**Kick-off: remote-operated knife gate valve, DN150**

Pulp mills and sewage works keep asking us for a DN150 shut-off valve for fibre stock, slurry and dirty water. Ordinary gate valves clog on these. We want a knife gate valve that is worked by the plant's compressed air and is always either fully open or fully shut. Plan for 1,500 a year.

**It must fit**
- Between two DN150 PN10 flanges to EN 1092-1: 285 mm outside, eight M20 on a 240 mm circle, holes 22.5° off the vertical.
- A gap of 60 mm, face to face.
- G1/4 air connections.

**It must do**
- Leave the full 150 mm bore clear when open.
- Shut off 10 bar from either side. The body must pass a 15 bar shell test.
- Work on 6 bar of air at the valve; the supply can reach 7 bar.
- Handle stock and water up to 80 °C, without oil. The surroundings are wet and get hosed down.
- Have no pocket deeper than 5 mm at the lowest point of the bore, where solids settle.
- Let a fitter cure a leak around the moving blade without shutting down the line.
- Show its position to someone on the walkway, without power.
- Keep hands out of the moving parts above the body.

No fail-safe position is asked for. If the air fails, the valve may stay where it is.

**Limits**
- No more than 800 mm from the pipe's axis to the top, because of pipe racks.
- No more than 26 kg complete.
- Works cost of no more than €600. Competitors sell on price, so spend on what touches the stock and save elsewhere.

Processes and suppliers are open. I want a layout with forces worked out, and a plain list of what is met, missed or still to be tested.

The designer's answer:

**What 10 bar does to a blade**

I start with the blade, because its load sets everything else. Pressure acts on all of it inside the seals, not only on the bore. With a blade 164 mm wide, sealed from 76 mm below the axis to 134 mm above, that is about 32,400 mm², so 32 kN at 10 bar. Treated as a round plate held at 76.5 mm radius, a 9 mm blade sees 1.24 × 1 × (76.5/9)² = 90 MPa. The part in the chest raises this to an estimated 120 MPa. Stainless 316 yields at about 205 MPa. A 6 mm blade would already reach 202 MPa before the chest is counted, so I take 9 mm, ground from 10 mm plate.

Shutting means sliding that load. On PTFE at an assumed friction of 0.06, 32 kN costs 2 kN. The pressure also pushes the blade out through its gland with 164 × 9 × 1 = 1.5 kN. With the seals, the scrapers and the squeeze into the seat, I estimate 6.5 to 6.9 kN in all, to be tested.

**A body that opens like a book**

A one-piece body needs its seat groove, gland and guides cut inside a slot about 10 mm wide. I split it at the blade's mid-plane instead. All of these then lie open on one flat face, and one casting serves as both halves, which halves the tooling and helps the cost target. Seven M8 bolts close it, rim on metal rim. At 15 bar the chest pushes the halves apart with about 28 kN, or 4 kN a bolt on average.

Milled from solid, each half needs a block of about 220 × 306 × 42 mm, or 23 kg of stainless, and most of it would end as chips. At 3,000 halves a year I choose investment casting in 316: no draft, fillets throughout, and machining stock on the joint, flange face and bore.

The flange holes follow from the blade. The upper two lie in its path, so they are blind M20 threads, 15 mm deep, for studs; I count on only 10 mm of that as full thread. The lower two go through at 22 mm. The other four flange bolts pass outside the body's waist.

**Sealing on an edge, without a trench**

A metal seat with a groove under the blade is cheap, but the groove packs with solids. I use a U-shaped EPDM seat whose ridge bears on the blade's edge, so it seals in both directions. EPDM suits hot water, and there is no oil to attack it. The ridge ends flush with the bore at the bottom, and the blade presses 0.8 mm into it. The seat's foot is 15.6 mm high in a 14 mm groove, so closing the rims squeezes it by 10% whatever the fitter does. It is also the body's gasket.

The gland is moulded in one piece with the seat, so no joint can leak between them. Behind each of its lips runs a channel of PTFE packing, which a fitter tops up through nipples outside the pipe flange with the line under pressure. A phenolic scraper above and below the gland, on each face, is pressed on by a rubber cord.

The blade slides between two glass-filled PTFE liners, 3 mm thick, with a nominal 0.15 mm on each side. They sit in closed pockets that hold the plastic against creep, though 0.55 mm of it stands proud. I estimate up to 45 MPa at their lower tips, far above what this plastic bears unconfined. Creep there at 80 °C has to be worked out and tried before release; if the tips give way, they need more bearing area or a stiffer plastic. Each has four sunken M2.5 screws.

**Thrust within the rack's height**

With no fail-safe position asked for, I use a double-acting cylinder. A closing spring would still have to push 6.9 kN at the end of its stroke, and the air would have to beat it, compressed further by the whole stroke, plus the friction: at least 9 kN, or a 140 mm bore, with the spring's length on top.

A 125 mm bore gives 7.4 kN at 6 bar, which is thin. I take 130 mm: 13,270 mm² × 0.6 = 8.0 kN shutting, and 7.7 kN opening once the 25 mm rod is subtracted. At 7 bar it is 9.3 kN, the load for everything in the line of thrust. The stroke is 152 mm.

The cylinder has a drawn, anodised 6063 tube between A356 caps, held by four tie rods. Iron caps and a steel tube would add about 4 kg and use up the mass allowance. The caps are gravity die cast, then turned and drilled. Rubber buffers on the piston stop it on the caps' spigots, so the position pin is never a stop.

The rod is ground 304 in a bronze bush. It screws into a clevis that can be set 2 mm either way, which sets the squeeze on the seat. To save height, the clevis's lock nut rises to 4.5 mm below the lower cap.

**Between body and cylinder**

Four pillars would carry the thrust, but guards would need extra brackets. Two folded plates do both jobs. They never touch the stock, so they are 4 mm mild steel, laser cut, folded and powder coated, rather than stainless; this is where the cost target bites. Each carries half of 9.3 kN through 340 mm² at its lower bolts, only 14 MPa. A hardened 6 mm pin moves in a slot in the front plate and shows the position. The rear plate has no slot, since a fingertip fits 12 mm. The raised blade is wider than the plates, so two folded stainless guards cover its edges. The plates' folds and the guards run down to 3 mm above the body; ending 40 mm above it, the guards would let a hand in. A finger also fits the 15 mm between a guard's walls and could reach the rising lock nut from above, so each guard is folded over into a lid that ends 2 mm short of the lower cap.

Fasteners, O-rings, wiper, wear band, nipples, cord and packing are bought to standard sizes.

**Putting it together**

1. Dowels go into the rear half, then liners and scrapers into both halves.
2. The blade slides into the seat, and both are laid in the rear half. The front half goes on, the seven bolts are tightened crosswise, and the packing is pumped in.
3. The cylinder is built separately. The small O-ring goes on the rod's stub first, over a sleeve that covers the thread; a 20° lead-in in the piston then squeezes it.
4. The clevis is pinned to the blade and the rear plate bolted on. The seat's squeeze is set and locked while the front is still open.
5. The front plate follows. Both plates are tightened with the cylinder lifted against its bolts, so that shutting finds no play. Pin and guards come last.

**Check against the brief**

- Flanges, 60 mm gap, G1/4: met; M20 on 240 mm at 22.5°, 2 × 30 mm between the faces, and a G1/4 port in each cap.
- Clear 150 mm bore: met at the nominal setting, where the open blade stands 1.2 mm above it. Set the full 2 mm lower, it would hang 0.8 mm into the bore, so the downward setting must be limited to 1.2 mm.
- 10 bar from either side: to be tested.
- 15 bar shell: to be tested; I estimate 90 MPa in the body. The flange bolts load the chest too, so I limit them to 70 Nm with rubber gaskets.
- 6 bar of air: to be tested. 8.0 kN against 6.5 to 6.9 kN is a reserve of only 1.15 to 1.2, and a liner friction of 0.1 would use it all; the cylinder would then need a larger bore. If the air sags to 5 bar, 6.6 kN may not seat the blade at full line pressure.
- 80 °C: to be tested; I take EPDM as good to 90 °C, but the liners' creep is open.
- Wet and hosed down: to be tested; the tie rods are only zinc-plated mild steel, and must become stainless if they rust.
- Pocket at the bore's lowest point: met; a groove 3.3 mm deep, of the 5 mm allowed, remains on each side of the ridge. Up the sides the slot is deeper.
- Curing a leak in service: to be tested; the nipples let a fitter pump in packing with the line under pressure.
- Position without power: the pin stands 72 mm out from the plate; its visibility from the walkway is to be tested.
- Hands kept out: missed. The guards close the sides and the top, and the rear plate has no slot, but a fingertip fits the 12 mm slot in the front plate, where the pin moves. Before release, this slot must be covered, with the pin still in view. A clear cover would have to take in the pin's 72 mm, stand up to the mill's alkalis and stay readable from the walkway when splashed with stock; its plastic, shape and fixing have to be worked out and tried. The model doesn't have this cover yet.
- Height: met, 709 mm above the axis against 800 mm.
- Mass: met, 23 to 24 kg against 26 kg.
- Cost: not costed, so the €600 isn't shown; castings, machining, bought parts and assembly have to be priced before release. The shared body casting, mild steel plates and bought parts serve it.

Without air, only friction holds the blade. The brief allows that.

design.py (build123d, millimetres) builds the pieces and their assembly, and ends with product, the parts list, where each made piece names the folder of its shop programs. Its other words: bodies: what moves as one, the first standing still; joins: how the copies of a body hold; joints: a tree, each at 0 in the pose drawn; holds_by: the pair that keeps a setting, or hand, or load; flexible: thin and springy; stops: copies that meet at the end of a range; order: each copy with the way it comes from, and how far; show: about six seconds of the product at work; stands: false if it is held, hung or bolted down; mounted: what a wall, door or bench holds; in_place: wound, tied or threaded where it sits; yearly: how many are made in a year; spec: the ratings, loads, sizes and flows of such a product. Part 1 of 2:

FILE: design.py
"""Pneumatic split-body knife gate valve, DN150 PN10. Heights are measured from the pipe's axis, with the gate shut."""
from math import cos, radians, sin, tan

from build123d import *


# Pipe faces: EN 1092-1 DN150 PN10 drilling, 8 x M20 on 240
BORE, FACE_D, FACE_Z = 150, 190, 30
FLANGE_PCD, FLANGE_ANGLE, FLANGE_CLEAR = 240, 22.5, 22
FLANGE_TAP = (20, 2.5, 15, 19)
AXIS_HEIGHT = 132

# Body half; z is measured from the joint face
BODY_TOP, BODY_W, CORNER_R = 174, 214, 5
RIM_R, RIM_Z = 101, 12
WAIST_W, WAIST_Y, SHOULDER_Y = 187, 66, 81
SKIRT_R, SKIRT_ANGLE = 127, 29
CHEST_W, CHEST_Y, CHEST_Z, CHEST_R = 160, 126, 17, 15
LUG_ROOT_W, LUG_TIP_W, LUG_Z = 45, 34, 29
UPPER_LUG, LOWER_LUG = (140, 5), (136, 2)  # reach, corner radius
PAD_W, PAD_Y, PAD_Z = 108, 149, 42
PAD_POCKET = (52, 15, 24)  # cored behind the yoke plate
CAST_FILLET, CAST_EDGE = 3, 1.5
BOLT_X, TOP_BOLT_Y, SIDE_BOLT_Y, SKIRT_BOLT_R, SKIRT_BOLT_ANGLE, BOLT_CLEAR = 96, 161, 99, 116, 55, 9
NIPPLE_X, NIPPLE_TAP = 86, (6, 1)

# Inside the body; what follows the gate's edge is measured outward from it
CHANNEL_OUT, CHANNEL_Z = 1, 5.2
SHOULDER_OUT, GROOVE_OUT, GROOVE_Z = 2, 7, 7  # the seat's foot lies against the groove's back, locked behind the shoulder
FOOT_T, RIDGE_ROOT, RIDGE_TIP, EDGE_SQUEEZE, JOINT_SQUEEZE = 4.5, 7, 3, 0.8, 0.8  # U-seat, 60 Shore A, flush with the bore at the bottom
SEAL_Y, SEAL_L, SEAL_H, POCKET_Z, POCKET_R = 140, 185, 12, 9, 3.2
LIP_W, LIP_RELIEF, LIP_SQUEEZE, END_SQUEEZE, FLOOR_SQUEEZE, RIB_SQUEEZE = 6, 1.2, 0.3, 1.2, 1, 1.4  # chest seal
PACKING_L, PACKING_W, PACKING_Z = 179, 6, 6.4
SCRAPER_W, SCRAPER_T, SCRAPER_PLAY, SCRAPER_WALL = 6, 4, 0.2, 2
CORD_D, CORD_SQUEEZE, CORD_GROOVE, CORD_GRIP = 2.5, 0.5, 3, 0.3  # presses the scraper on; its ends grip the pocket
GUIDE_T, GUIDE_FLOAT, GUIDE_PLAY, GUIDE_LIP = 3, 0.15, 0.1, 1.5  # the liners carry the gate, each faced to thickness within 0.05 and screwed into a closed pocket
GUIDE_R, GUIDE_BAR, GUIDE_TOP, GUIDE_GAP, GUIDE_CORNER = 92, (58, 72), 120, 36, 2.6  # they end GUIDE_GAP degrees short of the bottom
GUIDE_UPPER, GUIDE_LOWER, GUIDE_TAP = (84, 60), (80.3, 120), (2.5, 0.45, 5, 7)  # radius and angle of the screws
GUIDE_CLEAR, GUIDE_SINK, GUIDE_SCREW = 2.7, (5, 1), (4.7, 0.4, 6)  # the heads lie below the channel's metal; head, its edge, length
DOWEL_X, DOWEL_D, DOWEL_L, DOWEL_DEPTH = 100, 6, 16, 9

# Gate and linkage
GATE_TOP, GATE_HEAD_W, STROKE = 216, 144, 152
GATE_T, GATE_W, GATE_END_R, GATE_SHOULDER = 9, 164, 68, (156, 172)  # ground from 10 mm plate
RIM_ROUND, BEVEL_LAND = 1, 2  # the rim is milled and rounded; the end is bevelled at 45 degrees from both faces
PIN_Y, POINTER_D, POINTER_TIP = 202, 6, 118
CLEVIS_W, CLEVIS_SLOT, CLEVIS_BELOW, CLEVIS_CROTCH, CLEVIS_ABOVE = 30, GATE_T + 0.6, 15, 15, 36
PIN_D, PIN_AF, PIN_HEAD, PIN_SHANK, PIN_L = 12, 17, 22, CLEVIS_W, 47  # the nut seats on the pin's shoulder
PIN_THREAD, PIN_TAP, PILOT = (10, 1.5), (5, 0.8, 23, 26), (6.1, 12)  # the pilot hole takes bending off the thread
POINTER_THREAD, POINTER_RELIEF, PIN_RELIEF, DRIVER_SLOT = 9, (3.8, 2), (8, 2), (1, 1.5)
FIT = 0.05  # clearance, off the shaft

# Yoke plates and guards
YOKE_TOP, YOKE_L, YOKE_T, YOKE_R, YOKE_W, YOKE_TAPER = 425, 277, 4, 4, 98, 2.5
FOLD_L, FOLD_H, FOOT_W, FOOT_CHAMFER = 248, 26, 106, 11  # the folds end 3 mm above the body
FOOT_LEAD = 7  # relief where the fold ends
SLOT_W, SLOT_L = 12, 184
LOWER_BOLT, UPPER_BOLT, YOKE_CLEAR = (37.5, 162), (30, 414), 10.5
YOKE_TAP = (10, 1.5, 22, 27)  # depths
GUARD_T, GUARD_R, GUARD_X, GUARD_W = 1.5, 1.5, 89, 18
GUARD_BOTTOM, GUARD_SLOPE, GUARD_DROP = 177, 33, 15
LID_NECK, LID_HEAD, LID_HEAD_W = 3, (40, 52), 36  # the guard's lid ends in a wider head between the yoke's folds, short of the cap's block
SCREW_Z, SCREW_DROPS, SCREW_TAP, SCREW_CLEAR = 31, (34, 229), (4, 0.7), 5.5  # thread and clearance hole

# Cylinder
TUBE_Y, TUBE_L, TUBE_D = 461, 214, 135
CYLINDER_BORE, LEAD_IN = 130, (1, 3)
CAP_T, CAP_BULGE, CAP_SIDE_R, LOBE_R, CAP_BLEND, DRAFT = 10, 70, 130, 13, 50, 2
TIE_XY, TIE_D, TIE_L, TIE_CLEAR = 52, 9, 262, 11
SPOT_D, SPOT_DEPTH, FLANGE_DRAFT = 22, 0.9, 1  # washer seats in the lower cap's drafted underside
TIE_THREAD, TIE_THREAD_L = (10, 1.5), 22  # rolled
NECK_D, RIB_T, RIB_Y, WEB_T, WEB_X = 48, 9, 44, 10, 57
PORT_BOSS_D, PORT_X, PORT_Z = 22, 70, 13
BLOCK_W, BLOCK_H = 82, 23  # between the yoke plates
SPIGOT_D, LOWER_SPIGOT, RECESS_D = 129.6, 12, 111
PORT_TAP = (13.16, 1.337, 12, 28)  # G1/4, ISO 228, on the right of each cap
PORT_DRILL, PORT_BOSS_X, DUCT_D, DUCT_X = 11.8, 33, 8, 47
TUBE_GROOVE = (124.6, 3.5, 4.4)  # diameter, start, width
PISTON_D, PISTON_H, PISTON_WEB, PISTON_RECESS = 129, 35, 15, 44
PISTON_GROOVE, BAND_GROOVE, STUB_GROOVE = (121.2, 9, 6), (126.8, 18, 8.2), (19, 0, 2.8)
STUB_LEAD, STUB_ANGLE, STUB_ROUND = 1.5, 20, 0.3  # lead-in for the O-ring on the rod's stub, with rounded edges, ISO 3601-2
BUFFER_D, BUFFER_BORE, BUFFER_T, BUFFER_LIP = 124, 98, 4, (106, 1.5)  # 80 Shore A, stretched over a lip on each face of the piston
BUFFER_NOTCH = (8, 54)  # width, radius of its floor: lets the air past the cap's rim
BAND_W, BAND_T, BAND_GAP = 8, 1.5, 5
ROD_D, ROD_THREAD, ROD_NOSE, ROD_STUB, RELIEF = 25, (16, 2), 33, 39, (13, 4)
ROD_NECK_D, FLATS_AF, FLATS_L, ROD_CONE = 21, 18, 7, 5  # the flats lie on a neck that clears the seals; a cone leads the rod in
CLEVIS_TAP = (*ROD_THREAD, 23, 27)
SETTING = 2  # the rod screws in or out so far to set the seat's squeeze
BUSH_D, BUSH_L, COLLAR_D, COLLAR_H, ROD_GROOVE = 35, 31, 41, 3, (30, 22, 4)
WIPER_BORE, WIPER_PRESS, WIPER_CASE, WIPER_H, EDGE = 35, 0.2, 5, 8, 1
LAND_D, LAND_Z, MOUTH_D = 30, (-35, -32), 42  # the wiper seats under a land in the neck, reached through a wider mouth

# Standard parts: across flats and height of heads and nuts; bore, outside and thickness of washers
HEADS = {8: (13, 5.3), 10: (16, 6.4)}
NUTS = {8: (13, 6.8), 10: (16, 8.4), 16: (24, 14.8)}
WASHERS = {4: (4.3, 9, 0.8), 8: (8.4, 16, 1.6), 10: (10.5, 20, 2), 16: (17, 30, 3)}
SPRING_WASHER = (10.2, 18.1, 2.2)

UP = (Align.CENTER, Align.CENTER, Align.MIN)
DOWN = (Align.CENTER, Align.CENTER, Align.MAX)
SIDES = (1, -1)


def around(radius, angle):
    """The point at an angle from straight up."""
    return radius * sin(radians(angle)), radius * cos(radians(angle))


def pair(x, y):
    return [(x, y), (-x, y)]


UPPER_HOLES = pair(*around(FLANGE_PCD / 2, FLANGE_ANGLE))
LOWER_HOLES = pair(*around(FLANGE_PCD / 2, 180 - FLANGE_ANGLE))
CHEST_BOLTS = pair(BOLT_X, TOP_BOLT_Y)
RIM_BOLTS = pair(BOLT_X, SIDE_BOLT_Y) + [around(SKIRT_BOLT_R, 180 + k * SKIRT_BOLT_ANGLE) for k in (-1, 0, 1)]
NIPPLES, DOWELS = pair(NIPPLE_X, SEAL_Y), pair(DOWEL_X, SEAL_Y)
SCRAPERS = [(0, SEAL_Y + s * (SEAL_H / 2 + SCRAPER_WALL + SCRAPER_PLAY + SCRAPER_W / 2)) for s in SIDES]
CORD_Z = POCKET_Z - (CORD_D - CORD_SQUEEZE) / 2
GUIDE_Z = GATE_T / 2 + GUIDE_FLOAT + GUIDE_T
GUIDE_HOLES = pair(*around(*GUIDE_UPPER)) + pair(*around(*GUIDE_LOWER))
GUIDE_HEAD = GUIDE_T - GUIDE_SINK[1] - (GUIDE_SINK[0] - GUIDE_SCREW[0]) / 2 + GUIDE_SCREW[1]
POCKET_FLOOR = Pos(Z=GUIDE_Z) * Rot(Y=180)
GATE_TIP, BEVEL_W = BORE / 2 + EDGE_SQUEEZE, (GATE_T - BEVEL_LAND) / 2
TIES = pair(TIE_XY, -TIE_XY) + pair(TIE_XY, TIE_XY)
FOLD = Location((YOKE_W / 2 - YOKE_T - YOKE_R, 0, 0), (0, 0, YOKE_TAPER))  # where the yoke's edge starts to bend
FOLD_OUT = YOKE_R + YOKE_T
GUARD_EDGE = PAD_Z - YOKE_R
BLOCK_Z = UPPER_BOLT[1] - TUBE_Y
BLOCK_BOTTOM, MOUTH_Z = BLOCK_Z - BLOCK_H / 2, LAND_Z[0] - WIPER_CASE - EDGE
BUFFER_ZS = (BUFFER_LIP[1], PISTON_H - BUFFER_LIP[1] - BUFFER_T)
PISTON_Y = TUBE_Y + LOWER_SPIGOT - BUFFER_LIP[1]
TOP_SPIGOT = TUBE_L - LOWER_SPIGOT - (PISTON_H - 2 * BUFFER_LIP[1]) - STROKE
ROD_Y = PIN_Y + CLEVIS_CROTCH + SETTING
ROD_L = PISTON_Y - ROD_Y
STUB_MOUTH = STUB_GROOVE[0] + 2 * STUB_LEAD * tan(radians(STUB_ANGLE))


def on_fold(out, down):
    """A point beside the yoke's slanted edge."""
    p = (FOLD * Pos(out, -down)).position
    return p.X, p.Y


def fold_at(out, y):
    """The point at height y on a line beside the yoke's slanted edge."""
    x0, y0 = on_fold(out, 0)
    return x0 + (y0 - y) * tan(radians(YOKE_TAPER)), y


def tapped(d, pitch, thread_depth, drill_depth):
    CounterBoreHole((d - pitch) / 2, d / 2, thread_depth, drill_depth)


def groove(outside, d, start, width):
    with BuildPart(Plane.XY.offset(start)) as ring:
        Cylinder(outside / 2, width, align=UP)
        Cylinder(d / 2, width, align=UP, mode=Mode.SUBTRACT)
    return ring.part


def rims(part, d, *heights):
    """The circular edges of a diameter at the given heights."""
    return [e for e in part.edges().filter_by(GeomType.CIRCLE) if abs(2 * e.radius - d) < 0.01 and any(abs(e.arc_center.Z - z) < 0.01 for z in heights)]


def u_shape(out, top):
    """The shut gate's outline up to a height, grown by out."""
    with BuildSketch() as shape:
        add(outline([(GATE_W / 2 + out, -GATE_TIP - out), (GATE_W / 2 + out, top)]))
        fillet(shape.vertices().group_by(Axis.Y)[0], GATE_END_R + out)
    return shape.sketch


def outline(side):
    """A polygon from its right half, given from the bottom up."""
    return Polygon(*side, *[(-x, y) for x, y in reversed(side)], align=None, mode=Mode.PRIVATE)


def slab(shape, height):
    """A cast plate with its upper edge rounded."""
    with BuildPart() as plate:
        extrude(shape, height)
        fillet(plate.edges().group_by(Axis.Z)[-1], CAST_EDGE)
    return plate.part


def blended(floor, height, *bosses):
    """Bosses with a fillet where they rise from a cast plate."""
    with BuildPart() as part:
        extrude(offset(floor, -2, kind=Kind.INTERSECTION, mode=Mode.PRIVATE), height)
        add(bosses)
        fillet([e for e in part.edges().filter_by(Plane.XY) if abs(e.center().Z - height) < 0.01 and e.is_interior], CAST_FILLET)
    return part.part


def lugs(turn, reach, corner):
    with BuildSketch() as shape:
        add(outline([(LUG_ROOT_W / 2, FACE_D / 2 - 7), (LUG_TIP_W / 2, reach)]))
        fillet(shape.vertices().group_by(Axis.Y)[-1], corner)
    return [slab(Rot(Z=turn + s * FLANGE_ANGLE) * shape.sketch, LUG_Z) for s in SIDES]


def body_casting():
    """The outside of a body half: bolting rim, chest, pipe face, flange lugs and the pad for the yoke."""
    with BuildSketch() as rim:
        Circle(SKIRT_R)
        Polygon((0, 0), around(2 * SKIRT_R, -90 - SKIRT_ANGLE), (0, -2 * SKIRT_R), around(2 * SKIRT_R, 90 + SKIRT_ANGLE), align=None, mode=Mode.INTERSECT)
        Circle(RIM_R)
        add(outline([(WAIST_W / 2, 0), (WAIST_W / 2, WAIST_Y), (BODY_W / 2, SHOULDER_Y), (BODY_W / 2, BODY_TOP)]))
        fillet([v for v in rim.vertices() if abs(v.X) > 1 and abs(v.Y) > 1], CORNER_R)
    with BuildSketch() as chest:
        add(outline([(CHEST_W / 2, 0), (CHEST_W / 2, CHEST_Y), (BODY_W / 2, CHEST_Y), (BODY_W / 2, BODY_TOP)]))
        fillet(chest.vertices().group_by(Axis.Y)[1].sort_by_distance((0, 0))[:2], CHEST_R)
        fillet(chest.vertices().group_by(Axis.Y)[-1], CORNER_R)
    with BuildPart() as ring:
        Cylinder(FACE_D / 2, FACE_Z, align=UP)
    with BuildPart() as pad:
        with Locations((0, (PAD_Y + BODY_TOP) / 2)):
            Box(PAD_W, BODY_TOP - PAD_Y, PAD_Z, align=UP)
        fillet(pad.edges().filter_by(Axis.Z).group_by(Axis.Y)[0], CAST_FILLET)
        with BuildSketch(Plane.XY.offset(PAD_Z)):
            with Locations((0, (PAD_Y + BODY_TOP) / 2)):
                SlotOverall(*PAD_POCKET[:2])
        extrude(amount=-PAD_POCKET[2], mode=Mode.SUBTRACT)
        fillet([e for e in pad.edges().filter_by(Plane.XY) if e.is_interior], CAST_FILLET)
    with BuildPart() as body:
        add(slab(rim.sketch, RIM_Z))
        add(blended(rim.sketch, RIM_Z, slab(chest.sketch, CHEST_Z)))
        add(blended(rim.sketch, RIM_Z, ring.part, *lugs(180, *LOWER_LUG)))
        add(blended(chest.sketch, CHEST_Z, ring.part, pad.part, *lugs(0, *UPPER_LUG)))
    return body.part


def chest_pockets():
    """One for the chest seal, and one each side of it for a scraper."""
    with BuildSketch() as pockets:
        with Locations((0, SEAL_Y)):
            RectangleRounded(SEAL_L, SEAL_H, POCKET_R)
        with Locations(SCRAPERS):
            SlotOverall(GATE_W, SCRAPER_W + 2 * SCRAPER_PLAY)
    return pockets.sketch


def guide_pocket():
    """A horseshoe round the bore, and a bar up each side of the chest."""
    with BuildSketch() as pocket:
        Circle(GUIDE_R)
        add(u_shape(0, GUIDE_TOP), mode=Mode.INTERSECT)
        with Locations(pair(sum(GUIDE_BAR) / 2, GUIDE_TOP / 2)):
            Rectangle(GUIDE_BAR[1] - GUIDE_BAR[0], GUIDE_TOP)
        Circle(BORE / 2 + GUIDE_LIP, mode=Mode.SUBTRACT)
        Polygon((0, 0), around(BORE, 180 + GUIDE_GAP), around(BORE, 180 - GUIDE_GAP), align=None, mode=Mode.SUBTRACT)
        fillet([v for v in pocket.vertices() if v.Y > 1] + pocket.vertices().sort_by(Axis.Y)[:4], GUIDE_CORNER)
    return pocket.sketch


def make_body():
    with BuildPart() as body:
        add(body_casting())
        Hole(BORE / 2)
        extrude(u_shape(CHANNEL_OUT, BODY_TOP) + u_shape(GROOVE_OUT, SEAL_Y), CHANNEL_Z, mode=Mode.SUBTRACT)
        extrude(u_shape(GROOVE_OUT, SEAL_Y) - u_shape(SHOULDER_OUT, SEAL_Y), GROOVE_Z, mode=Mode.SUBTRACT)
        extrude(chest_pockets(), POCKET_Z, mode=Mode.SUBTRACT)
        extrude(guide_pocket(), GUIDE_Z, mode=Mode.SUBTRACT)
        with Locations([POCKET_FLOOR * Pos(p) for p in GUIDE_HOLES]):
            tapped(*GUIDE_TAP)
        with Locations(DOWELS):
            Cylinder(DOWEL_D / 2, DOWEL_DEPTH, align=UP, mode=Mode.SUBTRACT)
        with Locations(CHEST_BOLTS + RIM_BOLTS):
            Hole(BOLT_CLEAR / 2)
        with Locations(LOWER_HOLES):
            Hole(FLANGE_CLEAR / 2)
        with Locations(NIPPLES):
            Hole(NIPPLE_TAP[0] / 2)
        with Locations([(x, y, LUG_Z) for x, y in UPPER_HOLES]):
            tapped(*FLANGE_TAP)
        with Locations([(x, y, PAD_Z) for x, y in pair(*LOWER_BOLT)]):
            tapped(*YOKE_TAP)
    return body.part


def gate_blank(stock):
    with BuildSketch() as blade:
        add(u_shape(stock, GATE_SHOULDER[0]))
        add(outline([(GATE_W / 2, GATE_SHOULDER[0]), (GATE_HEAD_W / 2, GATE_SHOULDER[1]), (GATE_HEAD_W / 2, GATE_TOP)]))
        fillet(blade.vertices().group_by(Axis.Y)[-1], CORNER_R)
    return blade.sketch


def make_gate():
    """The bevels are widest at the bottom and run out at the sides."""
    with BuildPart() as knife:
        extrude(Pos(Y=BEVEL_W) * u_shape(GATE_T / 2, 2 * GATE_TOP), GATE_T, taper=45)
        mirror(about=Plane.XY)
    with BuildPart() as gate:
        extrude(u_shape(0, GATE_TOP + CORNER_R), GATE_T / 2, both=True)
        fillet(gate.edges().filter_by(Plane.XY), RIM_ROUND)
        extrude(gate_blank(1), GATE_T, both=True, mode=Mode.INTERSECT)
        add(knife.part, mode=Mode.INTERSECT)
        with Locations((0, PIN_Y)):
            Hole(PIN_D / 2)
    return gate.part


def seat_slot():
    """The gate's way through the chest seal: a narrow lip, relieved above and below."""
    width, gap, middle = GATE_W - 2 * END_SQUEEZE, GATE_T - 2 * LIP_SQUEEZE, Plane.ZX.offset(SEAL_Y)
    with BuildPart() as slot:
        with BuildSketch(middle):
            RectangleRounded(gap, width, RIM_ROUND)
        extrude(amount=LIP_W / 2)
        with BuildSketch(middle.offset(LIP_W / 2)):
            RectangleRounded(gap, width, RIM_ROUND)
        with BuildSketch(middle.offset(SEAL_H / 2)):
            RectangleRounded(gap + 2 * LIP_RELIEF, GATE_W - 2 * EDGE_SQUEEZE, RIM_ROUND)
        loft()
        mirror(about=middle)
    return slot.part


def make_seat():
    """U-seat and chest seal in one moulding, at its free size."""
    lip, foot = GATE_W / 2 - EDGE_SQUEEZE, GATE_W / 2 + GROOVE_OUT - FOOT_T / 2
    root = foot - FOOT_T / 2
    with BuildPart() as seat:
        with BuildSketch(Plane.XZ.offset(-SEAL_Y)):
            Polygon((lip, RIDGE_TIP / 2), (lip, -RIDGE_TIP / 2), (root, -RIDGE_ROOT / 2), (root, RIDGE_ROOT / 2), align=None)
            with Locations((foot, 0)):
                SlotOverall(2 * (GROOVE_Z + JOINT_SQUEEZE), FOOT_T, rotation=90)
        sweep(path=Wire(u_shape(0, SEAL_Y).edges().sort_by(Axis.Y)[:-1]))
        with BuildSketch():
            with Locations((0, SEAL_Y)):
                RectangleRounded(SEAL_L, SEAL_H, POCKET_R)
            with Locations(pair(foot, SEAL_Y - SEAL_H / 2 - RIB_SQUEEZE + FOOT_T / 2)):
                Circle(FOOT_T / 2)  # each foot runs on up the pocket's lower wall
        extrude(amount=POCKET_Z + FLOOR_SQUEEZE, both=True)
        add(seat_slot(), mode=Mode.SUBTRACT)
        with BuildSketch(Plane.XY.offset(PACKING_Z), Plane.XY.offset(-PACKING_Z - POCKET_Z)):
            with Locations((0, SEAL_Y)):
                SlotOverall(PACKING_L, PACKING_W)
        extrude(amount=POCKET_Z, mode=Mode.SUBTRACT)
    return seat.part


CORD_FLOOR = POCKET_Z - CORD_D + CORD_SQUEEZE - GATE_T / 2


def make_scraper():
    """Origin: the middle of the face that lies on the gate."""
    with BuildPart() as scraper:
        with BuildSketch():
            SlotOverall(GATE_W - 2 * SCRAPER_PLAY, SCRAPER_W)
        extrude(amount=SCRAPER_T)
        with Locations((0, 0, CORD_FLOOR)):
            Box(GATE_W, CORD_GROOVE, SCRAPER_T, align=UP, mode=Mode.SUBTRACT)
    return scraper.part


def make_cord():
    with BuildPart() as cord:
        Cylinder(CORD_D / 2, GATE_W + 2 * CORD_GRIP, rotation=(0, 90, 0))
    return cord.part


def make_guide():
    """Origin: on the pipe's axis, on the face that lies in the pocket."""
    d, depth = GUIDE_SINK
    with BuildPart() as guide:
        with BuildSketch():
            offset(guide_pocket(), -GUIDE_PLAY)
        extrude(amount=GUIDE_T)
        with Locations([(x, y, GUIDE_T - depth) for x, y in GUIDE_HOLES]):
            CounterSinkHole(GUIDE_CLEAR / 2, d / 2, counter_sink_angle=90)
    return guide.part


def yoke_foot():
    """The right edge of the yoke below its fold, from the bottom up."""
    return [(FOOT_W / 2 - FOOT_CHAMFER, -YOKE_L), (FOOT_W / 2, FOOT_CHAMFER - YOKE_L), (FOOT_W / 2, -FOLD_L - FOOT_LEAD)]


SLOT_Y = PIN_Y - SLOT_W / 2 + SLOT_L / 2 - YOKE_TOP
YOKE_HOLES = [(x, y - YOKE_TOP) for x, y in pair(*LOWER_BOLT) + pair(*UPPER_BOLT)]

def make_yoke(slotted=True):
    """Origin: the middle of the top edge, on the inner face. Only the front plate has the pin's slot."""
    with BuildPart() as yoke:
        with BuildSketch():
            Polygon((0, -YOKE_L), *yoke_foot(), on_fold(0, FOLD_L), on_fold(0, 0), (0, 0), align=None)
        extrude(amount=YOKE_T)
        with BuildSketch(Plane(FOLD * Plane.XZ.location)) as fold:
            with Locations((0, YOKE_T)):
                Rectangle(FOLD_OUT, FOLD_H, align=(Align.MIN, Align.MAX))
            with Locations((0, -YOKE_R)):
                Rectangle(FOLD_OUT, FOLD_OUT, align=Align.MIN, mode=Mode.SUBTRACT)
                Rectangle(YOKE_R, FOLD_H, align=(Align.MIN, Align.MAX), mode=Mode.SUBTRACT)
            add(bend((0, -YOKE_R), YOKE_R, YOKE_T, 0))
        extrude(amount=FOLD_L)
        with Locations([FOLD * Location((FOLD_OUT, -down, SCREW_Z - PAD_Z), (0, 90, 0)) for down in SCREW_DROPS]):
            Hole(SCREW_TAP[0] / 2, FOLD_OUT)
        mirror(about=Plane.YZ)
        with BuildSketch():
            if slotted:
                with Locations((0, SLOT_Y)):
                    SlotOverall(SLOT_L, SLOT_W, rotation=90)
            with Locations(YOKE_HOLES):
                Circle(YOKE_CLEAR / 2)
        extrude(amount=YOKE_T, mode=Mode.SUBTRACT)
    return yoke.part


def bend(centre, radius, thickness, start):
    """The section of a right-angle bend, anticlockwise from the angle start."""
    with BuildSketch() as section:
        with Locations(centre):
            Circle(radius + thickness)
            Circle(radius, mode=Mode.SUBTRACT)
            Rectangle(radius + thickness, radius + thickness, start, align=Align.MIN, mode=Mode.INTERSECT)
    return section.sketch


GUARD_ROOT, GUARD_NOSE = FOLD_OUT + GUARD_T + GUARD_R, GUARD_X - GUARD_T - GUARD_R
ROOT_X, ROOT_Y = on_fold(GUARD_ROOT, GUARD_DROP)
GUARD_NOSE_TOP = YOKE_TOP + ROOT_Y - (GUARD_NOSE - ROOT_X) * tan(radians(GUARD_SLOPE))


def guard_wall():
    """The flat of one wall of the guard, anticlockwise from the foot of its nose."""
    bottom = GUARD_BOTTOM - YOKE_TOP
    return [(GUARD_NOSE, bottom), (GUARD_NOSE, GUARD_NOSE_TOP - YOKE_TOP), on_fold(GUARD_ROOT, GUARD_DROP), fold_at(GUARD_ROOT, bottom)]


def make_guard():
    """Origin: on the rod's axis, level with the yoke's top edge."""
    inside, nose = GUARD_W / 2 - GUARD_T, (GUARD_NOSE, GUARD_NOSE_TOP - YOKE_TOP)
    neck, (head, end) = inside - GUARD_R, LID_HEAD
    with BuildPart() as guard:
        with BuildSketch(Plane.XY.offset(inside)):
            Polygon(*guard_wall(), align=None)
        extrude(amount=GUARD_T)
        with BuildSketch(Plane.XZ.offset(YOKE_TOP - GUARD_NOSE_TOP)):
            add(bend((GUARD_NOSE, inside - GUARD_R), GUARD_R, GUARD_T, 0))
            with Locations((GUARD_X, 0)):
                Rectangle(GUARD_T, inside - GUARD_R, align=(Align.MAX, Align.MIN))
        extrude(amount=GUARD_NOSE_TOP - GUARD_BOTTOM)
        with BuildSketch():
            add(bend(nose, GUARD_R, GUARD_T, 0))
            with Locations(nose):
                Rectangle(FOLD_OUT, FOLD_OUT, -GUARD_SLOPE, align=Align.MIN, mode=Mode.INTERSECT)
        extrude(amount=neck)
        with BuildSketch(Plane(Pos(*nose) * Rot(Z=-GUARD_SLOPE) * Plane.XZ.offset(-GUARD_R - GUARD_T).location)):
            Polygon((0, 0), (0, neck), (-LID_NECK, neck), (-LID_NECK, GUARD_W / 2), (-head, GUARD_W / 2), (-head, LID_HEAD_W / 2), (-end, LID_HEAD_W / 2), (-end, 0), align=None)
        extrude(amount=GUARD_T)
        with BuildSketch(Plane(FOLD * Plane.XZ.offset(GUARD_DROP).location)):
            add(bend((GUARD_ROOT, GUARD_W / 2 + GUARD_R), GUARD_R, GUARD_T, 180))
            with Locations((FOLD_OUT, GUARD_W / 2 + GUARD_R)):
                Rectangle(GUARD_T, GUARD_EDGE - GUARD_W / 2 - GUARD_R, align=Align.MIN)
        extrude(amount=FOLD_L - GUARD_DROP)
        with Locations([FOLD * Location((FOLD_OUT, -down, SCREW_Z), (0, 90, 0)) for down in SCREW_DROPS]):
            Hole(SCREW_CLEAR / 2, 2 * GUARD_T)
        mirror(about=Plane.XY)
    return guard.part


def make_clevis():
    """Origin: on the pin's axis."""
    with BuildPart() as clevis:
        with Locations((0, 0, -CLEVIS_BELOW)):
            Box(CLEVIS_W, CLEVIS_W, CLEVIS_BELOW + CLEVIS_ABOVE, align=UP)
            Box(CLEVIS_W, CLEVIS_SLOT, CLEVIS_BELOW + CLEVIS_CROTCH, align=UP, mode=Mode.SUBTRACT)
        with Locations((0, 0, CLEVIS_ABOVE)):
            tapped(*CLEVIS_TAP)
        with Locations(Plane.XZ):
            Hole(PIN_D / 2)
    return clevis.part


def hexagon(across, height):
    """A hexagon on z = 0 with its corners turned off at both ends."""
    corner = across / 2 / cos(radians(30))
    with BuildPart() as nut:
        Cylinder(corner, height, align=UP)
        chamfer(nut.edges().filter_by(GeomType.CIRCLE), corner - across / 2 - 0.01)
        with BuildSketch():
            RegularPolygon(across / 2, 6, major_radius=False)
        extrude(amount=height, mode=Mode.INTERSECT)
    return nut.part


def make_clevis_pin():
    with BuildPart() as pin:
        add(hexagon(PIN_AF, PIN_HEAD))
        Cylinder((PIN_D - FIT) / 2, PIN_SHANK, align=DOWN)
        Cylinder(PIN_THREAD[0] / 2, PIN_L, align=DOWN)
        add(groove(PIN_THREAD[0], PIN_RELIEF[0], -PIN_SHANK - PIN_RELIEF[1], PIN_RELIEF[1]), mode=Mode.SUBTRACT)
        chamfer(rims(pin, PIN_THREAD[0], -PIN_L), EDGE)
        with Locations((0, 0, PIN_HEAD)):
            tapped(*PIN_TAP)
            Hole(PILOT[0] / 2, PILOT[1])
    return pin.part


POINTER_L = POINTER_TIP - CLEVIS_W / 2 - PIN_HEAD + PILOT[1] + POINTER_THREAD


def make_position_pin():
    thread, (neck, relief) = PIN_TAP[0], POINTER_RELIEF
    with BuildPart() as pin:
        Cylinder(thread / 2, POINTER_THREAD, align=UP)
        with Locations((0, 0, POINTER_THREAD)):
            Cylinder(POINTER_D / 2, POINTER_L - POINTER_THREAD, align=UP)
        add(groove(thread, neck, POINTER_THREAD - relief, relief), mode=Mode.SUBTRACT)
        chamfer(rims(pin, thread, 0) + rims(pin, POINTER_D, POINTER_L), EDGE)
        with Locations((0, 0, POINTER_L)):
            Box(DRIVER_SLOT[0], POINTER_D, DRIVER_SLOT[1], align=DOWN, mode=Mode.SUBTRACT)
    return pin.part


def make_rod():
    """Origin: the lower end."""
    thread, (neck, relief) = ROD_THREAD[0], RELIEF
    with BuildPart() as rod:
        Cylinder(thread / 2, ROD_L + ROD_STUB, align=UP)
        with BuildSketch(Plane.XZ):
            r, cone = (ROD_D - FIT) / 2, ROD_NOSE + FLATS_L
            Polygon((0, ROD_NOSE), (ROD_NECK_D / 2, ROD_NOSE), (ROD_NECK_D / 2, cone), (r, cone + ROD_CONE), (r, ROD_L), (0, ROD_L), align=None)
        revolve(axis=Axis.Z)
        add(groove(thread, thread - FIT, ROD_L, PISTON_WEB), mode=Mode.SUBTRACT)
        add(groove(thread, neck, ROD_NOSE - relief, relief), mode=Mode.SUBTRACT)
        chamfer(rims(rod, thread, 0, ROD_L + ROD_STUB), 1.5 * EDGE)
        with Locations([(0, s * (FLATS_AF + ROD_D) / 2, ROD_NOSE) for s in SIDES]):
            Box(ROD_D, ROD_D, FLATS_L, align=UP, mode=Mode.SUBTRACT)
    return rod.part


def make_piston():
    with BuildPart() as piston:
        rim = BUFFER_ZS[0] + BUFFER_T
        with Locations((0, 0, rim)):
            Cylinder(PISTON_D / 2, BUFFER_ZS[1] - rim, align=UP)
        chamfer(piston.edges().filter_by(GeomType.CIRCLE), EDGE)
        Cylinder(BUFFER_LIP[0] / 2, PISTON_H, align=UP)
        for z in BUFFER_ZS:
            add(groove(PISTON_D, BUFFER_BORE, z, BUFFER_T), mode=Mode.SUBTRACT)
        add(groove(PISTON_D, *PISTON_GROOVE), mode=Mode.SUBTRACT)
        add(groove(PISTON_D, *BAND_GROOVE), mode=Mode.SUBTRACT)
        with Locations((0, 0, PISTON_H)):
            CounterBoreHole(ROD_THREAD[0] / 2, PISTON_RECESS / 2, PISTON_H - PISTON_WEB)
        with BuildSketch(Plane.XZ) as gland:
            r, depth, mouth = STUB_GROOVE[0] / 2, STUB_GROOVE[2], STUB_MOUTH / 2
            Polygon((0, -EDGE), (mouth + EDGE, 0), (mouth, 0), (r, STUB_LEAD), (r, depth), (0, depth), align=None)
            fillet(gland.vertices().sort_by_distance((mouth, STUB_LEAD / 2))[:2], STUB_ROUND)
        revolve(axis=Axis.Z, mode=Mode.SUBTRACT)
    return piston.part


def make_buffer():
    with BuildPart() as buffer:
        with BuildSketch():
            Circle(BUFFER_D / 2)
            Circle(BUFFER_BORE / 2, mode=Mode.SUBTRACT)
            with PolarLocations(BUFFER_NOTCH[1], 4):
                Rectangle(BUFFER_D, BUFFER_NOTCH[0], align=(Align.MIN, Align.CENTER), mode=Mode.SUBTRACT)
        extrude(amount=BUFFER_T)
    return buffer.part


def make_bush():
    """Origin: the lower end."""
    with BuildPart() as bush:
        Cylinder((BUSH_D - FIT) / 2, BUSH_L, align=UP)
        with Locations((0, 0, BUSH_L)):
            Cylinder(COLLAR_D / 2, COLLAR_H, align=UP)
        Hole(ROD_D / 2)
        chamfer(rims(bush, BUSH_D - FIT, 0) + rims(bush, ROD_D, BUSH_L + COLLAR_H), EDGE)
        add(groove(ROD_GROOVE[0], ROD_D, *ROD_GROOVE[1:]), mode=Mode.SUBTRACT)
    return bush.part


def make_tube():
    wide, long = LEAD_IN
    with BuildPart() as tube:
        with BuildSketch(Plane.XZ):
            r = CYLINDER_BORE / 2
            Polygon((r + wide, 0), (TUBE_D / 2, 0), (TUBE_D / 2, TUBE_L), (r + wide, TUBE_L), (r, TUBE_L - long), (r, long), align=None)
        revolve(axis=Axis.Z)
    return tube.part


def make_tie_rod():
    with BuildPart() as rod:
        Cylinder(TIE_D / 2, TIE_L, align=UP)
        with Locations((0, 0, 0), (0, 0, TIE_L - TIE_THREAD_L)):
            Cylinder(TIE_THREAD[0] / 2, TIE_THREAD_L, align=UP)
    return rod.part


def cap_outline():
    """Four lobes for the tie rods, and sides that bulge round the tube."""
    with BuildSketch() as bulge:
        Circle(CAP_SIDE_R)
        for centre in PolarLocations(CAP_SIDE_R - CAP_BULGE, 4):
            with Locations(centre):
                Circle(CAP_SIDE_R, mode=Mode.INTERSECT)
    middle = TIE_XY + LOBE_R + TIE_XY * tan(radians(DRAFT))
    corner = middle / (1 + tan(radians(DRAFT)))
    with BuildSketch() as cap:
        Polygon(*[p for k in range(4) for p in (around(middle, -90 * k), around(corner * 2 ** 0.5, -90 * k - 45))], align=None)
        fillet(cap.vertices().group_by(SortBy.DISTANCE)[-1], LOBE_R)
        add(bulge.sketch)
        fillet([v for v in cap.vertices() if 1 < min(abs(v.X), abs(v.Y)) < TIE_XY - 1], CAP_BLEND)
    return cap.sketch


def spigot(height, stock=0):
    """The ring that centres the tube and stops the piston, standing on z = 0: as cast if it has stock."""
    lean = (height + stock) * tan(radians(DRAFT))
    outside, inside = SPIGOT_D / 2 + stock, RECESS_D / 2
    with BuildPart() as ring:
        with BuildSketch(Plane.XZ):
            Polygon((inside, 0), (outside + lean * (stock > 0), 0), (outside, height + stock), (inside + lean, height + stock), align=None)
        revolve(axis=Axis.Z)
        if not stock:
            chamfer(rims(ring, SPIGOT_D, height), EDGE)
            add(groove(SPIGOT_D, *TUBE_GROOVE), mode=Mode.SUBTRACT)
    return ring.part


def cap_holes():
    """Tie rod holes, air port and its duct, in a cap whose spigot points up."""
    with BuildPart() as holes:
        with Locations(TIES):
            Cylinder(TIE_CLEAR / 2, 3 * CAP_T)
        with Locations(Location((PORT_X, 0, -PORT_Z), (0, 90, 0))):
            Cylinder(PORT_TAP[0] / 2, PORT_TAP[2], align=DOWN)
            Cylinder(PORT_DRILL / 2, PORT_TAP[3], align=DOWN)
        with Locations((DUCT_X, 0, 0)):
            Cylinder(DUCT_D / 2, PORT_Z, align=DOWN)
    return holes.part


def top_cap_casting(stock=0):
    with BuildPart() as cap:
        extrude(cap_outline(), CAP_T, dir=(0, 0, -1), taper=DRAFT)
        fillet(cap.edges().group_by(Axis.Z)[0], CAST_EDGE)
        with BuildSketch():
            with Locations((PORT_BOSS_X, 0)):
                RectangleRounded(PORT_X + 2 - PORT_BOSS_X, PORT_BOSS_D + 2, CAST_FILLET, align=(Align.MIN, Align.CENTER))
        boss = extrude(amount=-PORT_Z - PORT_BOSS_D / 2, taper=DRAFT)
        fillet(boss.edges().group_by(Axis.Z)[0], CAST_EDGE)
        add(spigot(TOP_SPIGOT, stock))
        fillet(rims(cap, RECESS_D, 0), CAST_EDGE)
    return cap.part


def make_top_cap():
    """Origin: the tube's seat; the spigot points up."""
    with BuildPart() as cap:
        add(top_cap_casting())
        split(bisect_by=Plane.YZ.offset(PORT_X), keep=Keep.BOTTOM)
        add(cap_holes(), mode=Mode.SUBTRACT)
    return cap.part


def lower_cap_casting(stock=0):
    """Flange, ribbed neck and the block for the yoke, drawn from a die that parts at x = 0."""
    with BuildPart() as cap:
        extrude(Pos(Z=stock) * cap_outline(), 2 * CAP_T, dir=(0, 0, -1))
        with BuildSketch(Plane.XZ):
            edge = -CAP_T - SPOT_DEPTH
            Polygon((0, edge - CAP_BULGE * tan(radians(FLANGE_DRAFT))), (CAP_BULGE, edge), *pair(CAP_BULGE, CAP_T), (-CAP_BULGE, edge), align=None)
        extrude(amount=CAP_BULGE + 1, both=True, mode=Mode.INTERSECT)
        Cylinder(NECK_D / 2, -BLOCK_Z, align=DOWN)
        with BuildSketch(Plane.YZ):
            with Locations((0, BLOCK_Z)):
                RectangleRounded(2 * PAD_Z + 5, BLOCK_H, CAST_FILLET)
        extrude(amount=BLOCK_W / 2, both=True, taper=DRAFT)
        foot, head = BLOCK_Z + BLOCK_H / 2 - 2, 1 - CAP_T
        with BuildSketch(Plane.YZ):
            add(outline([(PAD_Z - 2, foot), (RIB_Y, head)]))
        extrude(amount=RIB_T / 2, both=True, taper=DRAFT)
        with BuildPart() as web:
            with BuildSketch(Plane.YZ):
                with Locations((0, (foot + head) / 2)):
                    Rectangle(WEB_T + 4, head - foot + 4)
            extrude(amount=WEB_X, both=True, taper=DRAFT)
            with BuildSketch(Plane.XZ):
                add(outline([(BLOCK_W / 2 - 1, foot), (WEB_X, head)]))
            extrude(amount=WEB_T, both=True, mode=Mode.INTERSECT)
        with BuildSketch(Plane.YZ.offset(PORT_X + stock)):
            with Locations((0, -PORT_Z)):
                Circle(PORT_BOSS_D / 2)
        extrude(amount=NECK_D / 3 - PORT_X - stock, taper=-DRAFT)
        under = cap.faces().filter_by(GeomType.PLANE).filter_by_position(Axis.Z, -CAP_T - 2, -CAP_T).sort_by(SortBy.AREA)[-2:]
        fillet([e for e in under.edges() if e.is_interior], CAST_EDGE)
        add(spigot(LOWER_SPIGOT, stock))
    return cap.part


def make_lower_cap():
    """Origin: the tube's seat; the spigot points up."""
    with BuildPart() as cap:
        add(lower_cap_casting())
        add(cap_holes(), mode=Mode.SUBTRACT)
        CounterBoreHole(LAND_D / 2, BUSH_D / 2, -LAND_Z[1])
        with Locations(Plane.YX.offset(-BLOCK_BOTTOM)):
            CounterBoreHole(WIPER_BORE / 2, MOUTH_D / 2, MOUTH_Z - BLOCK_BOTTOM, LAND_Z[0] - BLOCK_BOTTOM)
        chamfer(rims(cap, WIPER_BORE, MOUTH_Z), EDGE)
        with Locations([(0, s * (PAD_Z + 5), BLOCK_Z) for s in SIDES]):
            Box(BLOCK_W, 10, BLOCK_H, mode=Mode.SUBTRACT)
        with Locations([(x, y, -CAP_T) for x, y in TIES]):
            Cylinder(SPOT_D / 2, CAP_T, align=DOWN, mode=Mode.SUBTRACT)
        with Locations([Location((x, s * PAD_Z, BLOCK_Z), (-90 * s, 0, 0)) for x, _ in pair(*UPPER_BOLT) for s in SIDES]):
            tapped(*YOKE_TAP)
    return cap.part


def make_bolt(d, length):
    with BuildPart() as bolt:
        add(hexagon(*HEADS[d]))
        Cylinder(d / 2, length, align=DOWN)
        chamfer(rims(bolt, d, -length), 0.6)
    return bolt.part


def make_nut(d, across, height, collar=0):
    with BuildPart() as nut:
        add(hexagon(across, height))
        if collar:
            with Locations((0, 0, height)):
                Cone(0.47 * across, 0.4 * across, collar, align=UP)
        Hole(d / 2)
    return nut.part


def make_dome_nut():
    with BuildPart() as nut:
        add(hexagon(16, 8))
        with Locations((0, 0, 12.4)):
            Cylinder(7.6, 4.4, align=DOWN)
            Sphere(7.6, arc_size1=0, align=UP)
        Cylinder(5, 12, align=UP, mode=Mode.SUBTRACT)
    return nut.part


def make_dowel():
    with BuildPart() as dowel:
        Cylinder(DOWEL_D / 2, DOWEL_L, align=UP)
        chamfer(dowel.edges().filter_by(GeomType.CIRCLE), 0.6)
    return dowel.part


def make_washer(bore, outside, thickness):
    return groove(outside, bore, 0, thickness)


def cross_recess(width, depth):
    with BuildPart() as recess:
        for turn in (0, 90):
            Box(width, width / 5, depth, rotation=(0, 0, turn), align=DOWN)
    return recess.part


def make_liner_screw():
    """Origin: the top of the head."""
    r, (head, edge, length) = GUIDE_TAP[0] / 2, GUIDE_SCREW
    with BuildPart() as screw:
        with BuildSketch(Plane.XZ):
            Polygon((0, -length), (r, -length), (r, r - head / 2 - edge), (head / 2, -edge), (head / 2, 0), (0, 0), align=None)
        revolve(axis=Axis.Z)
        add(cross_recess(2.6, 1), mode=Mode.SUBTRACT)
    return screw.part


def make_guard_screw():
    with BuildPart() as screw:
        Cylinder(4, 3.1, align=UP)
        fillet(rims(screw, 8, 3.1), 1.7)
        Cylinder(SCREW_TAP[0] / 2, 8, align=DOWN)
        add(Pos(Z=3.1) * cross_recess(4.2, 1.8), mode=Mode.SUBTRACT)
    return screw.part


def make_o_ring(bore, cord):
    with BuildPart() as ring:
        Torus((bore + cord) / 2, cord / 2)
    return ring.part


def make_wear_band():
    with BuildPart() as band:
        add(make_washer(BAND_GROOVE[0], BAND_GROOVE[0] + 2 * BAND_T, BAND_W))
        Box(CYLINDER_BORE, BAND_GAP, BAND_W, align=(Align.MIN, Align.CENTER, Align.MIN), mode=Mode.SUBTRACT)
    return band.part


def make_wiper():
    """Its lip points down."""
    lip, case, rim = ROD_D / 2 - 0.4, (WIPER_BORE + WIPER_PRESS) / 2, WIPER_H - WIPER_CASE
    with BuildPart() as wiper:
        with BuildSketch(Plane.XZ):
            Polygon((lip, 0), (lip + 1.5, 0), (case - 2, rim), (case, rim), (case, WIPER_H), (lip + 1.5, WIPER_H), (lip + 1.5, rim), (lip, 1), align=None)
        revolve(axis=Axis.Z)
    return wiper.part


def make_nipple():
    with BuildPart() as nipple:
        Cylinder(NIPPLE_TAP[0] / 2, 6, align=DOWN)
        Cylinder(4, 11, align=UP)
        with Locations((0, 0, 11)):
            add(hexagon(10, 4))
        Cylinder(2.4, 18, align=UP)
        with Locations((0, 0, 19.5)):
            Sphere(3.25)
        with Locations((0, 0, 22)):
            Cylinder(4, 2, align=UP, mode=Mode.SUBTRACT)
            Hole(1, 1)
    return nipple.part


def make_packing():
    with BuildPart() as packing:
        with BuildSketch():
            SlotOverall(PACKING_L, PACKING_W)
        extrude(amount=POCKET_Z - PACKING_Z)
    return packing.part


if __name__ == "__main__":
    axis = Pos(Z=AXIS_HEIGHT)
    front, back = axis * Rot(X=90), axis * Rot(Z=180) * Rot(X=90)
    halves = (front, back)
    lower_cap, top_cap = axis * Pos(Z=TUBE_Y), axis * Pos(Z=TUBE_Y + TUBE_L) * Rot(X=180)
    caps = (lower_cap, top_cap)
    piston, bush = axis * Pos(Z=PISTON_Y), lower_cap * Pos(Z=-BUSH_L)
    body_bolts = [(x, y, CHEST_Z) for x, y in CHEST_BOLTS] + [(x, y, RIM_Z) for x, y in RIM_BOLTS]
    yoke_bolts = [h * Pos(x, YOKE_TOP + y, PAD_Z + YOKE_T) for h in halves for x, y in YOKE_HOLES]
    tie_ends = [cap * Pos(x, y, -CAP_T) * Rot(X=180) for cap in caps for x, y in TIES]
    screws = [h * Pos(Y=YOKE_TOP) * FOLD * Location((FOLD_OUT + GUARD_T, -down, s * SCREW_Z), (0, 90, 0)) for h in halves for s in SIDES for down in SCREW_DROPS]

    body, yoke, guard, scraper, guide, tie_rod = make_body(), make_yoke(), make_guard(), make_scraper(), make_guide(), make_tie_rod()
    washer = {d: make_washer(*sizes) for d, sizes in WASHERS.items()}
    long_bolt, short_bolt, yoke_bolt = make_bolt(8, 45), make_bolt(8, 35), make_bolt(10, 25)
    nut, dome_nut, screw, nipple, packing = make_nut(8, *NUTS[8]), make_dome_nut(), make_guard_screw(), make_nipple(), make_packing()
    spring_washer, tube_ring = make_washer(*SPRING_WASHER), make_o_ring(124, 3.5)
    cord, dowel, buffer, liner_screw = make_cord(), make_dowel(), make_buffer(), make_liner_screw()

    def middle(a_groove):
        return Pos(Z=a_groove[1] + a_groove[2] / 2)

    assembly = Compound(children=[
        *[h * body for h in halves],  # Body half

        front * make_seat(),  # Seat-1
        front * make_gate(),  # Gate-1
        *[h * Pos(x, y, GATE_T / 2) * scraper for h in halves for x, y in SCRAPERS],  # Scraper
        *[h * Pos(x, y, CORD_Z) * cord for h in halves for x, y in SCRAPERS],  # Scraper cord
        *[front * Pos(x, y, -DOWEL_DEPTH) * dowel for x, y in DOWELS],  # Dowel
        *[h * POCKET_FLOOR * guide for h in halves],  # Guide liner
        *[h * POCKET_FLOOR * Pos(x, y, GUIDE_HEAD) * liner_screw for h in halves for x, y in GUIDE_HOLES],  # Liner screw
        *[h * Pos(0, SEAL_Y, PACKING_Z) * packing for h in halves],  # Packing
        *[h * Pos(x, y, CHEST_Z) * nipple for h in halves for x, y in NIPPLES],  # Packing nipple
        *[front * Pos(p) * Rot(Z=30) * long_bolt for p in body_bolts[:2]],  # Chest bolt
        *[front * Pos(p) * Rot(Z=30) * short_bolt for p in body_bolts[2:]],  # Rim bolt
        *[back * Pos(-x, y, z) * washer[8] for x, y, z in body_bolts],  # Body washer
        *[back * Pos(-x, y, z + WASHERS[8][2]) * Rot(Z=30) * nut for x, y, z in body_bolts],  # Body nut
        front * Pos(0, YOKE_TOP, PAD_Z) * yoke,  # Yoke plate-1
        back * Pos(0, YOKE_TOP, PAD_Z) * make_yoke(slotted=False),  # Rear plate-1
        *[p * washer[10] for p in yoke_bolts],  # Yoke washer
        *[p * Pos(Z=WASHERS[10][2]) * yoke_bolt for p in yoke_bolts],  # Yoke bolt
        *[h * Pos(Y=YOKE_TOP) * guard for h in halves],  # Guard
        *[p * washer[4] for p in screws],  # Guard washer
        *[p * Pos(Z=WASHERS[4][2]) * screw for p in screws],  # Guard screw
        axis * Pos(Z=PIN_Y) * make_clevis(),  # Clevis-1
        front * Pos(0, PIN_Y, CLEVIS_W / 2) * make_clevis_pin(),  # Clevis pin-1
        back * Pos(0, PIN_Y, CLEVIS_W / 2) * washer[10],  # Pin washer-1
        back * Pos(0, PIN_Y, CLEVIS_W / 2 + WASHERS[10][2]) * make_nut(10, *NUTS[10], 3),  # Pin nut-1
        front * Pos(0, PIN_Y, POINTER_TIP - POINTER_L) * make_position_pin(),  # Position pin-1
        axis * Pos(Z=PIN_Y + CLEVIS_ABOVE) * make_nut(16, 24, 8),  # Lock nut-1
        axis * Pos(Z=ROD_Y) * make_rod(),  # Piston rod-1
        piston * make_piston(),  # Piston-1
        *[piston * Pos(Z=z) * buffer for z in BUFFER_ZS],  # Buffer
        piston * middle(PISTON_GROOVE) * make_o_ring(121, 5),  # Piston seal-1
        piston * middle(BAND_GROOVE) * Pos(Z=-BAND_W / 2) * make_wear_band(),  # Wear band-1
        piston * middle(STUB_GROOVE) * make_o_ring(15, 2),  # Stub seal-1
        piston * Pos(Z=PISTON_WEB) * washer[16],  # Piston washer-1
        piston * Pos(Z=PISTON_WEB + WASHERS[16][2]) * make_nut(16, *NUTS[16], 4.8),  # Piston nut-1
        lower_cap * make_lower_cap(),  # Lower cap-1
        bush * make_bush(),  # Guide bush-1
        bush * middle(ROD_GROOVE) * make_o_ring(24, 3),  # Rod seal-1
        lower_cap * Pos(Z=LAND_Z[0] - WIPER_H) * make_wiper(),  # Wiper-1
        lower_cap * make_tube(),  # Tube-1
        top_cap * make_top_cap(),  # Top cap-1
        *[cap * middle(TUBE_GROOVE) * tube_ring for cap in caps],  # Tube seal
        *[lower_cap * Pos(x, y, (TUBE_L - TIE_L) / 2) * tie_rod for x, y in TIES],  # Tie rod
        *[p * washer[10] for p in tie_ends],  # Tie washer
        *[p * Pos(Z=WASHERS[10][2]) * spring_washer for p in tie_ends],  # Spring washer
        *[p * Pos(Z=WASHERS[10][2] + SPRING_WASHER[2]) * dome_nut for p in tie_ends],  # Dome nut
    ])


def copies(name, *numbers):
    return [f"{name}-{n}" for n in numbers]


def every(name, count):
    return copies(name, *range(1, count + 1))


def put(names, way, travel):
    return {"put": names, "from": way, "travel": travel}


def thread(male, size, start, end):
    return {"male": male, "d": size[0], "pitch": size[1], "from": start, "to": end}


def made(folder, material, finish, **more):
    return {"folder": folder, "material": material, "finish": finish, **more}


def stainless(name):
    return {"bought": name, "material": "stainless steel 304", "finish": "stainless steel"}


def o_ring(size):
    return {"bought": f"ORING {size}", "material": "rubber NBR", "finish": "black rubber"}


FRONT, BACK, ABOVE, BELOW, RIGHT, LEFT = [0, -1, 0], [0, 1, 0], [0, 0, 1], [0, 0, -1], [1, 0, 0], [-1, 0, 0]
SLANT = around(1, 90 - YOKE_TAPER)

product = {
    "name": "Pneumatic knife gate valve DN150 PN10",
    "yearly": 1500,
    "pieces": {
        "Body half": made("body_half", "stainless steel 316", "#b9ae9c stainless steel"),  # CF8M, the casting grade of 316
        "Gate": made("gate", "stainless steel 316", "stainless steel"),
        "Seat": made("seat", "rubber EPDM", "black rubber"),
        "Scraper": made("scraper", "phenolic laminate", "brown plastic"),
        "Guide liner": made("guide_liner", "PTFE", "white plastic"),  # a glass-filled grade
        "Yoke plate": made("yoke_plate", "mild steel S235", "#9bd840 paint"),
        "Rear plate": made("rear_plate", "mild steel S235", "#9bd840 paint"),
        "Guard": made("guard", "stainless steel 304", "#b5ab9e stainless steel"),
        "Clevis": made("clevis", "stainless steel 304", "stainless steel", threads=[thread(False, ROD_THREAD, [0, 0, CLEVIS_ABOVE], [0, 0, CLEVIS_CROTCH])]),
        "Clevis pin": made("clevis_pin", "stainless steel 304", "stainless steel", threads=[
            thread(True, PIN_THREAD, [0, 0, -PIN_L], [0, 0, -PIN_SHANK - PIN_RELIEF[1]]),
            thread(False, PIN_TAP, [0, 0, PIN_HEAD - PILOT[1]], [0, 0, PIN_HEAD - PIN_TAP[2]])]),
        "Position pin": made("position_pin", "stainless steel 420", "stainless steel", threads=[thread(True, PIN_TAP, [0, 0, 0], [0, 0, POINTER_THREAD - POINTER_RELIEF[1]])]),
        "Piston rod": made("piston_rod", "stainless steel 304", "stainless steel", threads=[
            thread(True, ROD_THREAD, [0, 0, 0], [0, 0, ROD_NOSE - RELIEF[1]]), thread(True, ROD_THREAD, [0, 0, ROD_L + ROD_STUB], [0, 0, ROD_L + PISTON_WEB])]),
        "Piston": made("piston", "aluminium 6061-T6", "aluminium"),
        "Buffer": made("buffer", "rubber NBR", "black rubber"),
        "Guide bush": made("guide_bush", "phosphor bronze", "bronze"),
        "Tube": made("tube", "aluminium 6063-T6", "#d0cfc4 anodised aluminium"),
        "Lower cap": made("lower_cap", "aluminium A356", "#c4c2b4 paint"),
        "Top cap": made("top_cap", "aluminium A356", "#c4c2b4 paint"),
        "Tie rod": made("tie_rod", "mild steel S235", "zinc steel"),
        "Dowel": stainless("ISO2338 6x16"),
        "Liner screw": {**stainless("countersunk screw ISO 7046, M2.5 x 6, A4"), "material": "stainless steel 316",
                        "threads": [thread(True, GUIDE_TAP, [0, 0, -GUIDE_SCREW[2]], [0, 0, -GUIDE_HEAD])]},
        "Chest bolt": stainless("ISO4017 M8x45"),
        "Rim bolt": stainless("ISO4017 M8x35"),
        "Body washer": stainless("ISO7089 M8"),
        "Body nut": stainless("ISO4032 M8"),
        "Yoke bolt": stainless("ISO4017 M10x25"),
        "Yoke washer": stainless("ISO7089 M10"),
        "Guard screw": stainless("ISO7045 M4x8"),
        "Guard washer": stainless("ISO7089 M4"),
        "Pin washer": stainless("ISO7089 M10"),
        "Pin nut": stainless("ISO7040 M10"),
        "Lock nut": stainless("ISO4035 M16"),
        "Piston washer": stainless("ISO7089 M16"),
        "Piston nut": stainless("ISO7040 M16"),
        "Tie washer": stainless("ISO7089 M10"),
        "Spring washer": stainless("split lock washer DIN 127 B, M10"),
        "Dome nut": stainless("DIN1587 M10"),
        "Packing nipple": {**stainless("long grease nipple M6 with ball check"), "threads": [thread(True, NIPPLE_TAP, [0, 0, 0], [0, 0, -6])]},
        "Packing": {"bought": "injectable packing putty, PTFE in silicone", "material": "silicone", "finish": "white plastic", "grams": 12},
        "Scraper cord": {"bought": "round EPDM cord 2.5, 50 Shore A, cut to length", "material": "rubber EPDM", "finish": "black rubber"},
        "Wear band": {"bought": "split PTFE piston guide band 8 x 1.5 for a 130 bore", "material": "PTFE", "finish": "brown plastic", "flexible": True},
        "Wiper": {"bought": "steel-cased NBR rod wiper 25 x 35 x 5/8", "material": "rubber NBR", "finish": "black rubber"},  # its steel case takes the press fit
        "Tube seal": o_ring("124x3.5"),
        "Piston seal": o_ring("121x5"),
        "Rod seal": o_ring("24x3"),
        "Stub seal": o_ring("15x2"),
    },
    "bodies": {
        "frame": ["Body half-1"],
        "gate": ["Gate-1", "Clevis-1", "Clevis pin-1", "Pin washer-1", "Pin nut-1", "Position pin-1", "Lock nut-1", "Piston rod-1",
                 "Piston-1", "Buffer-1", "Buffer-2", "Piston seal-1", "Wear band-1", "Stub seal-1", "Piston washer-1", "Piston nut-1"],
    },
    # Retaining compound seals the bush, which bears on its collar. Yoke bolts, liner and guard screws and the position pin also have thread locker
    "joins": [["Guide bush-1", "Lower cap-1", "glue"], ["Wiper-1", "Lower cap-1", "press"],
              *[[dowel, "Body half-2", "press"] for dowel in every("Dowel", 2)],
              *[[f"Scraper cord-{n}", f"Scraper-{n}", "glue"] for n in (1, 2, 3, 4)]],
    "joints": [{"name": "lift", "type": "slide", "on": "frame", "moves": "gate", "at": [0, 0, AXIS_HEIGHT + TUBE_Y], "axis": ABOVE,
                "range": [0, STROKE], "holds_by": ["Seat-1", "Gate-1"]}],  # friction holds the gate's weight; under line pressure the air holds both ends
    "stops": [{"joint": "lift", "at": 0, "between": ["Buffer-1", "Lower cap-1"]}, {"joint": "lift", "at": STROKE, "between": ["Buffer-2", "Top cap-1"]}],
    "order": [
        *[{"group": f"scraper {n}", "steps": [{"put": [f"Scraper-{n}"]}, put([f"Scraper cord-{n}"], FRONT if n < 3 else BACK, 10)]} for n in (1, 2, 3, 4)],
        {"put": ["Body half-2"]},
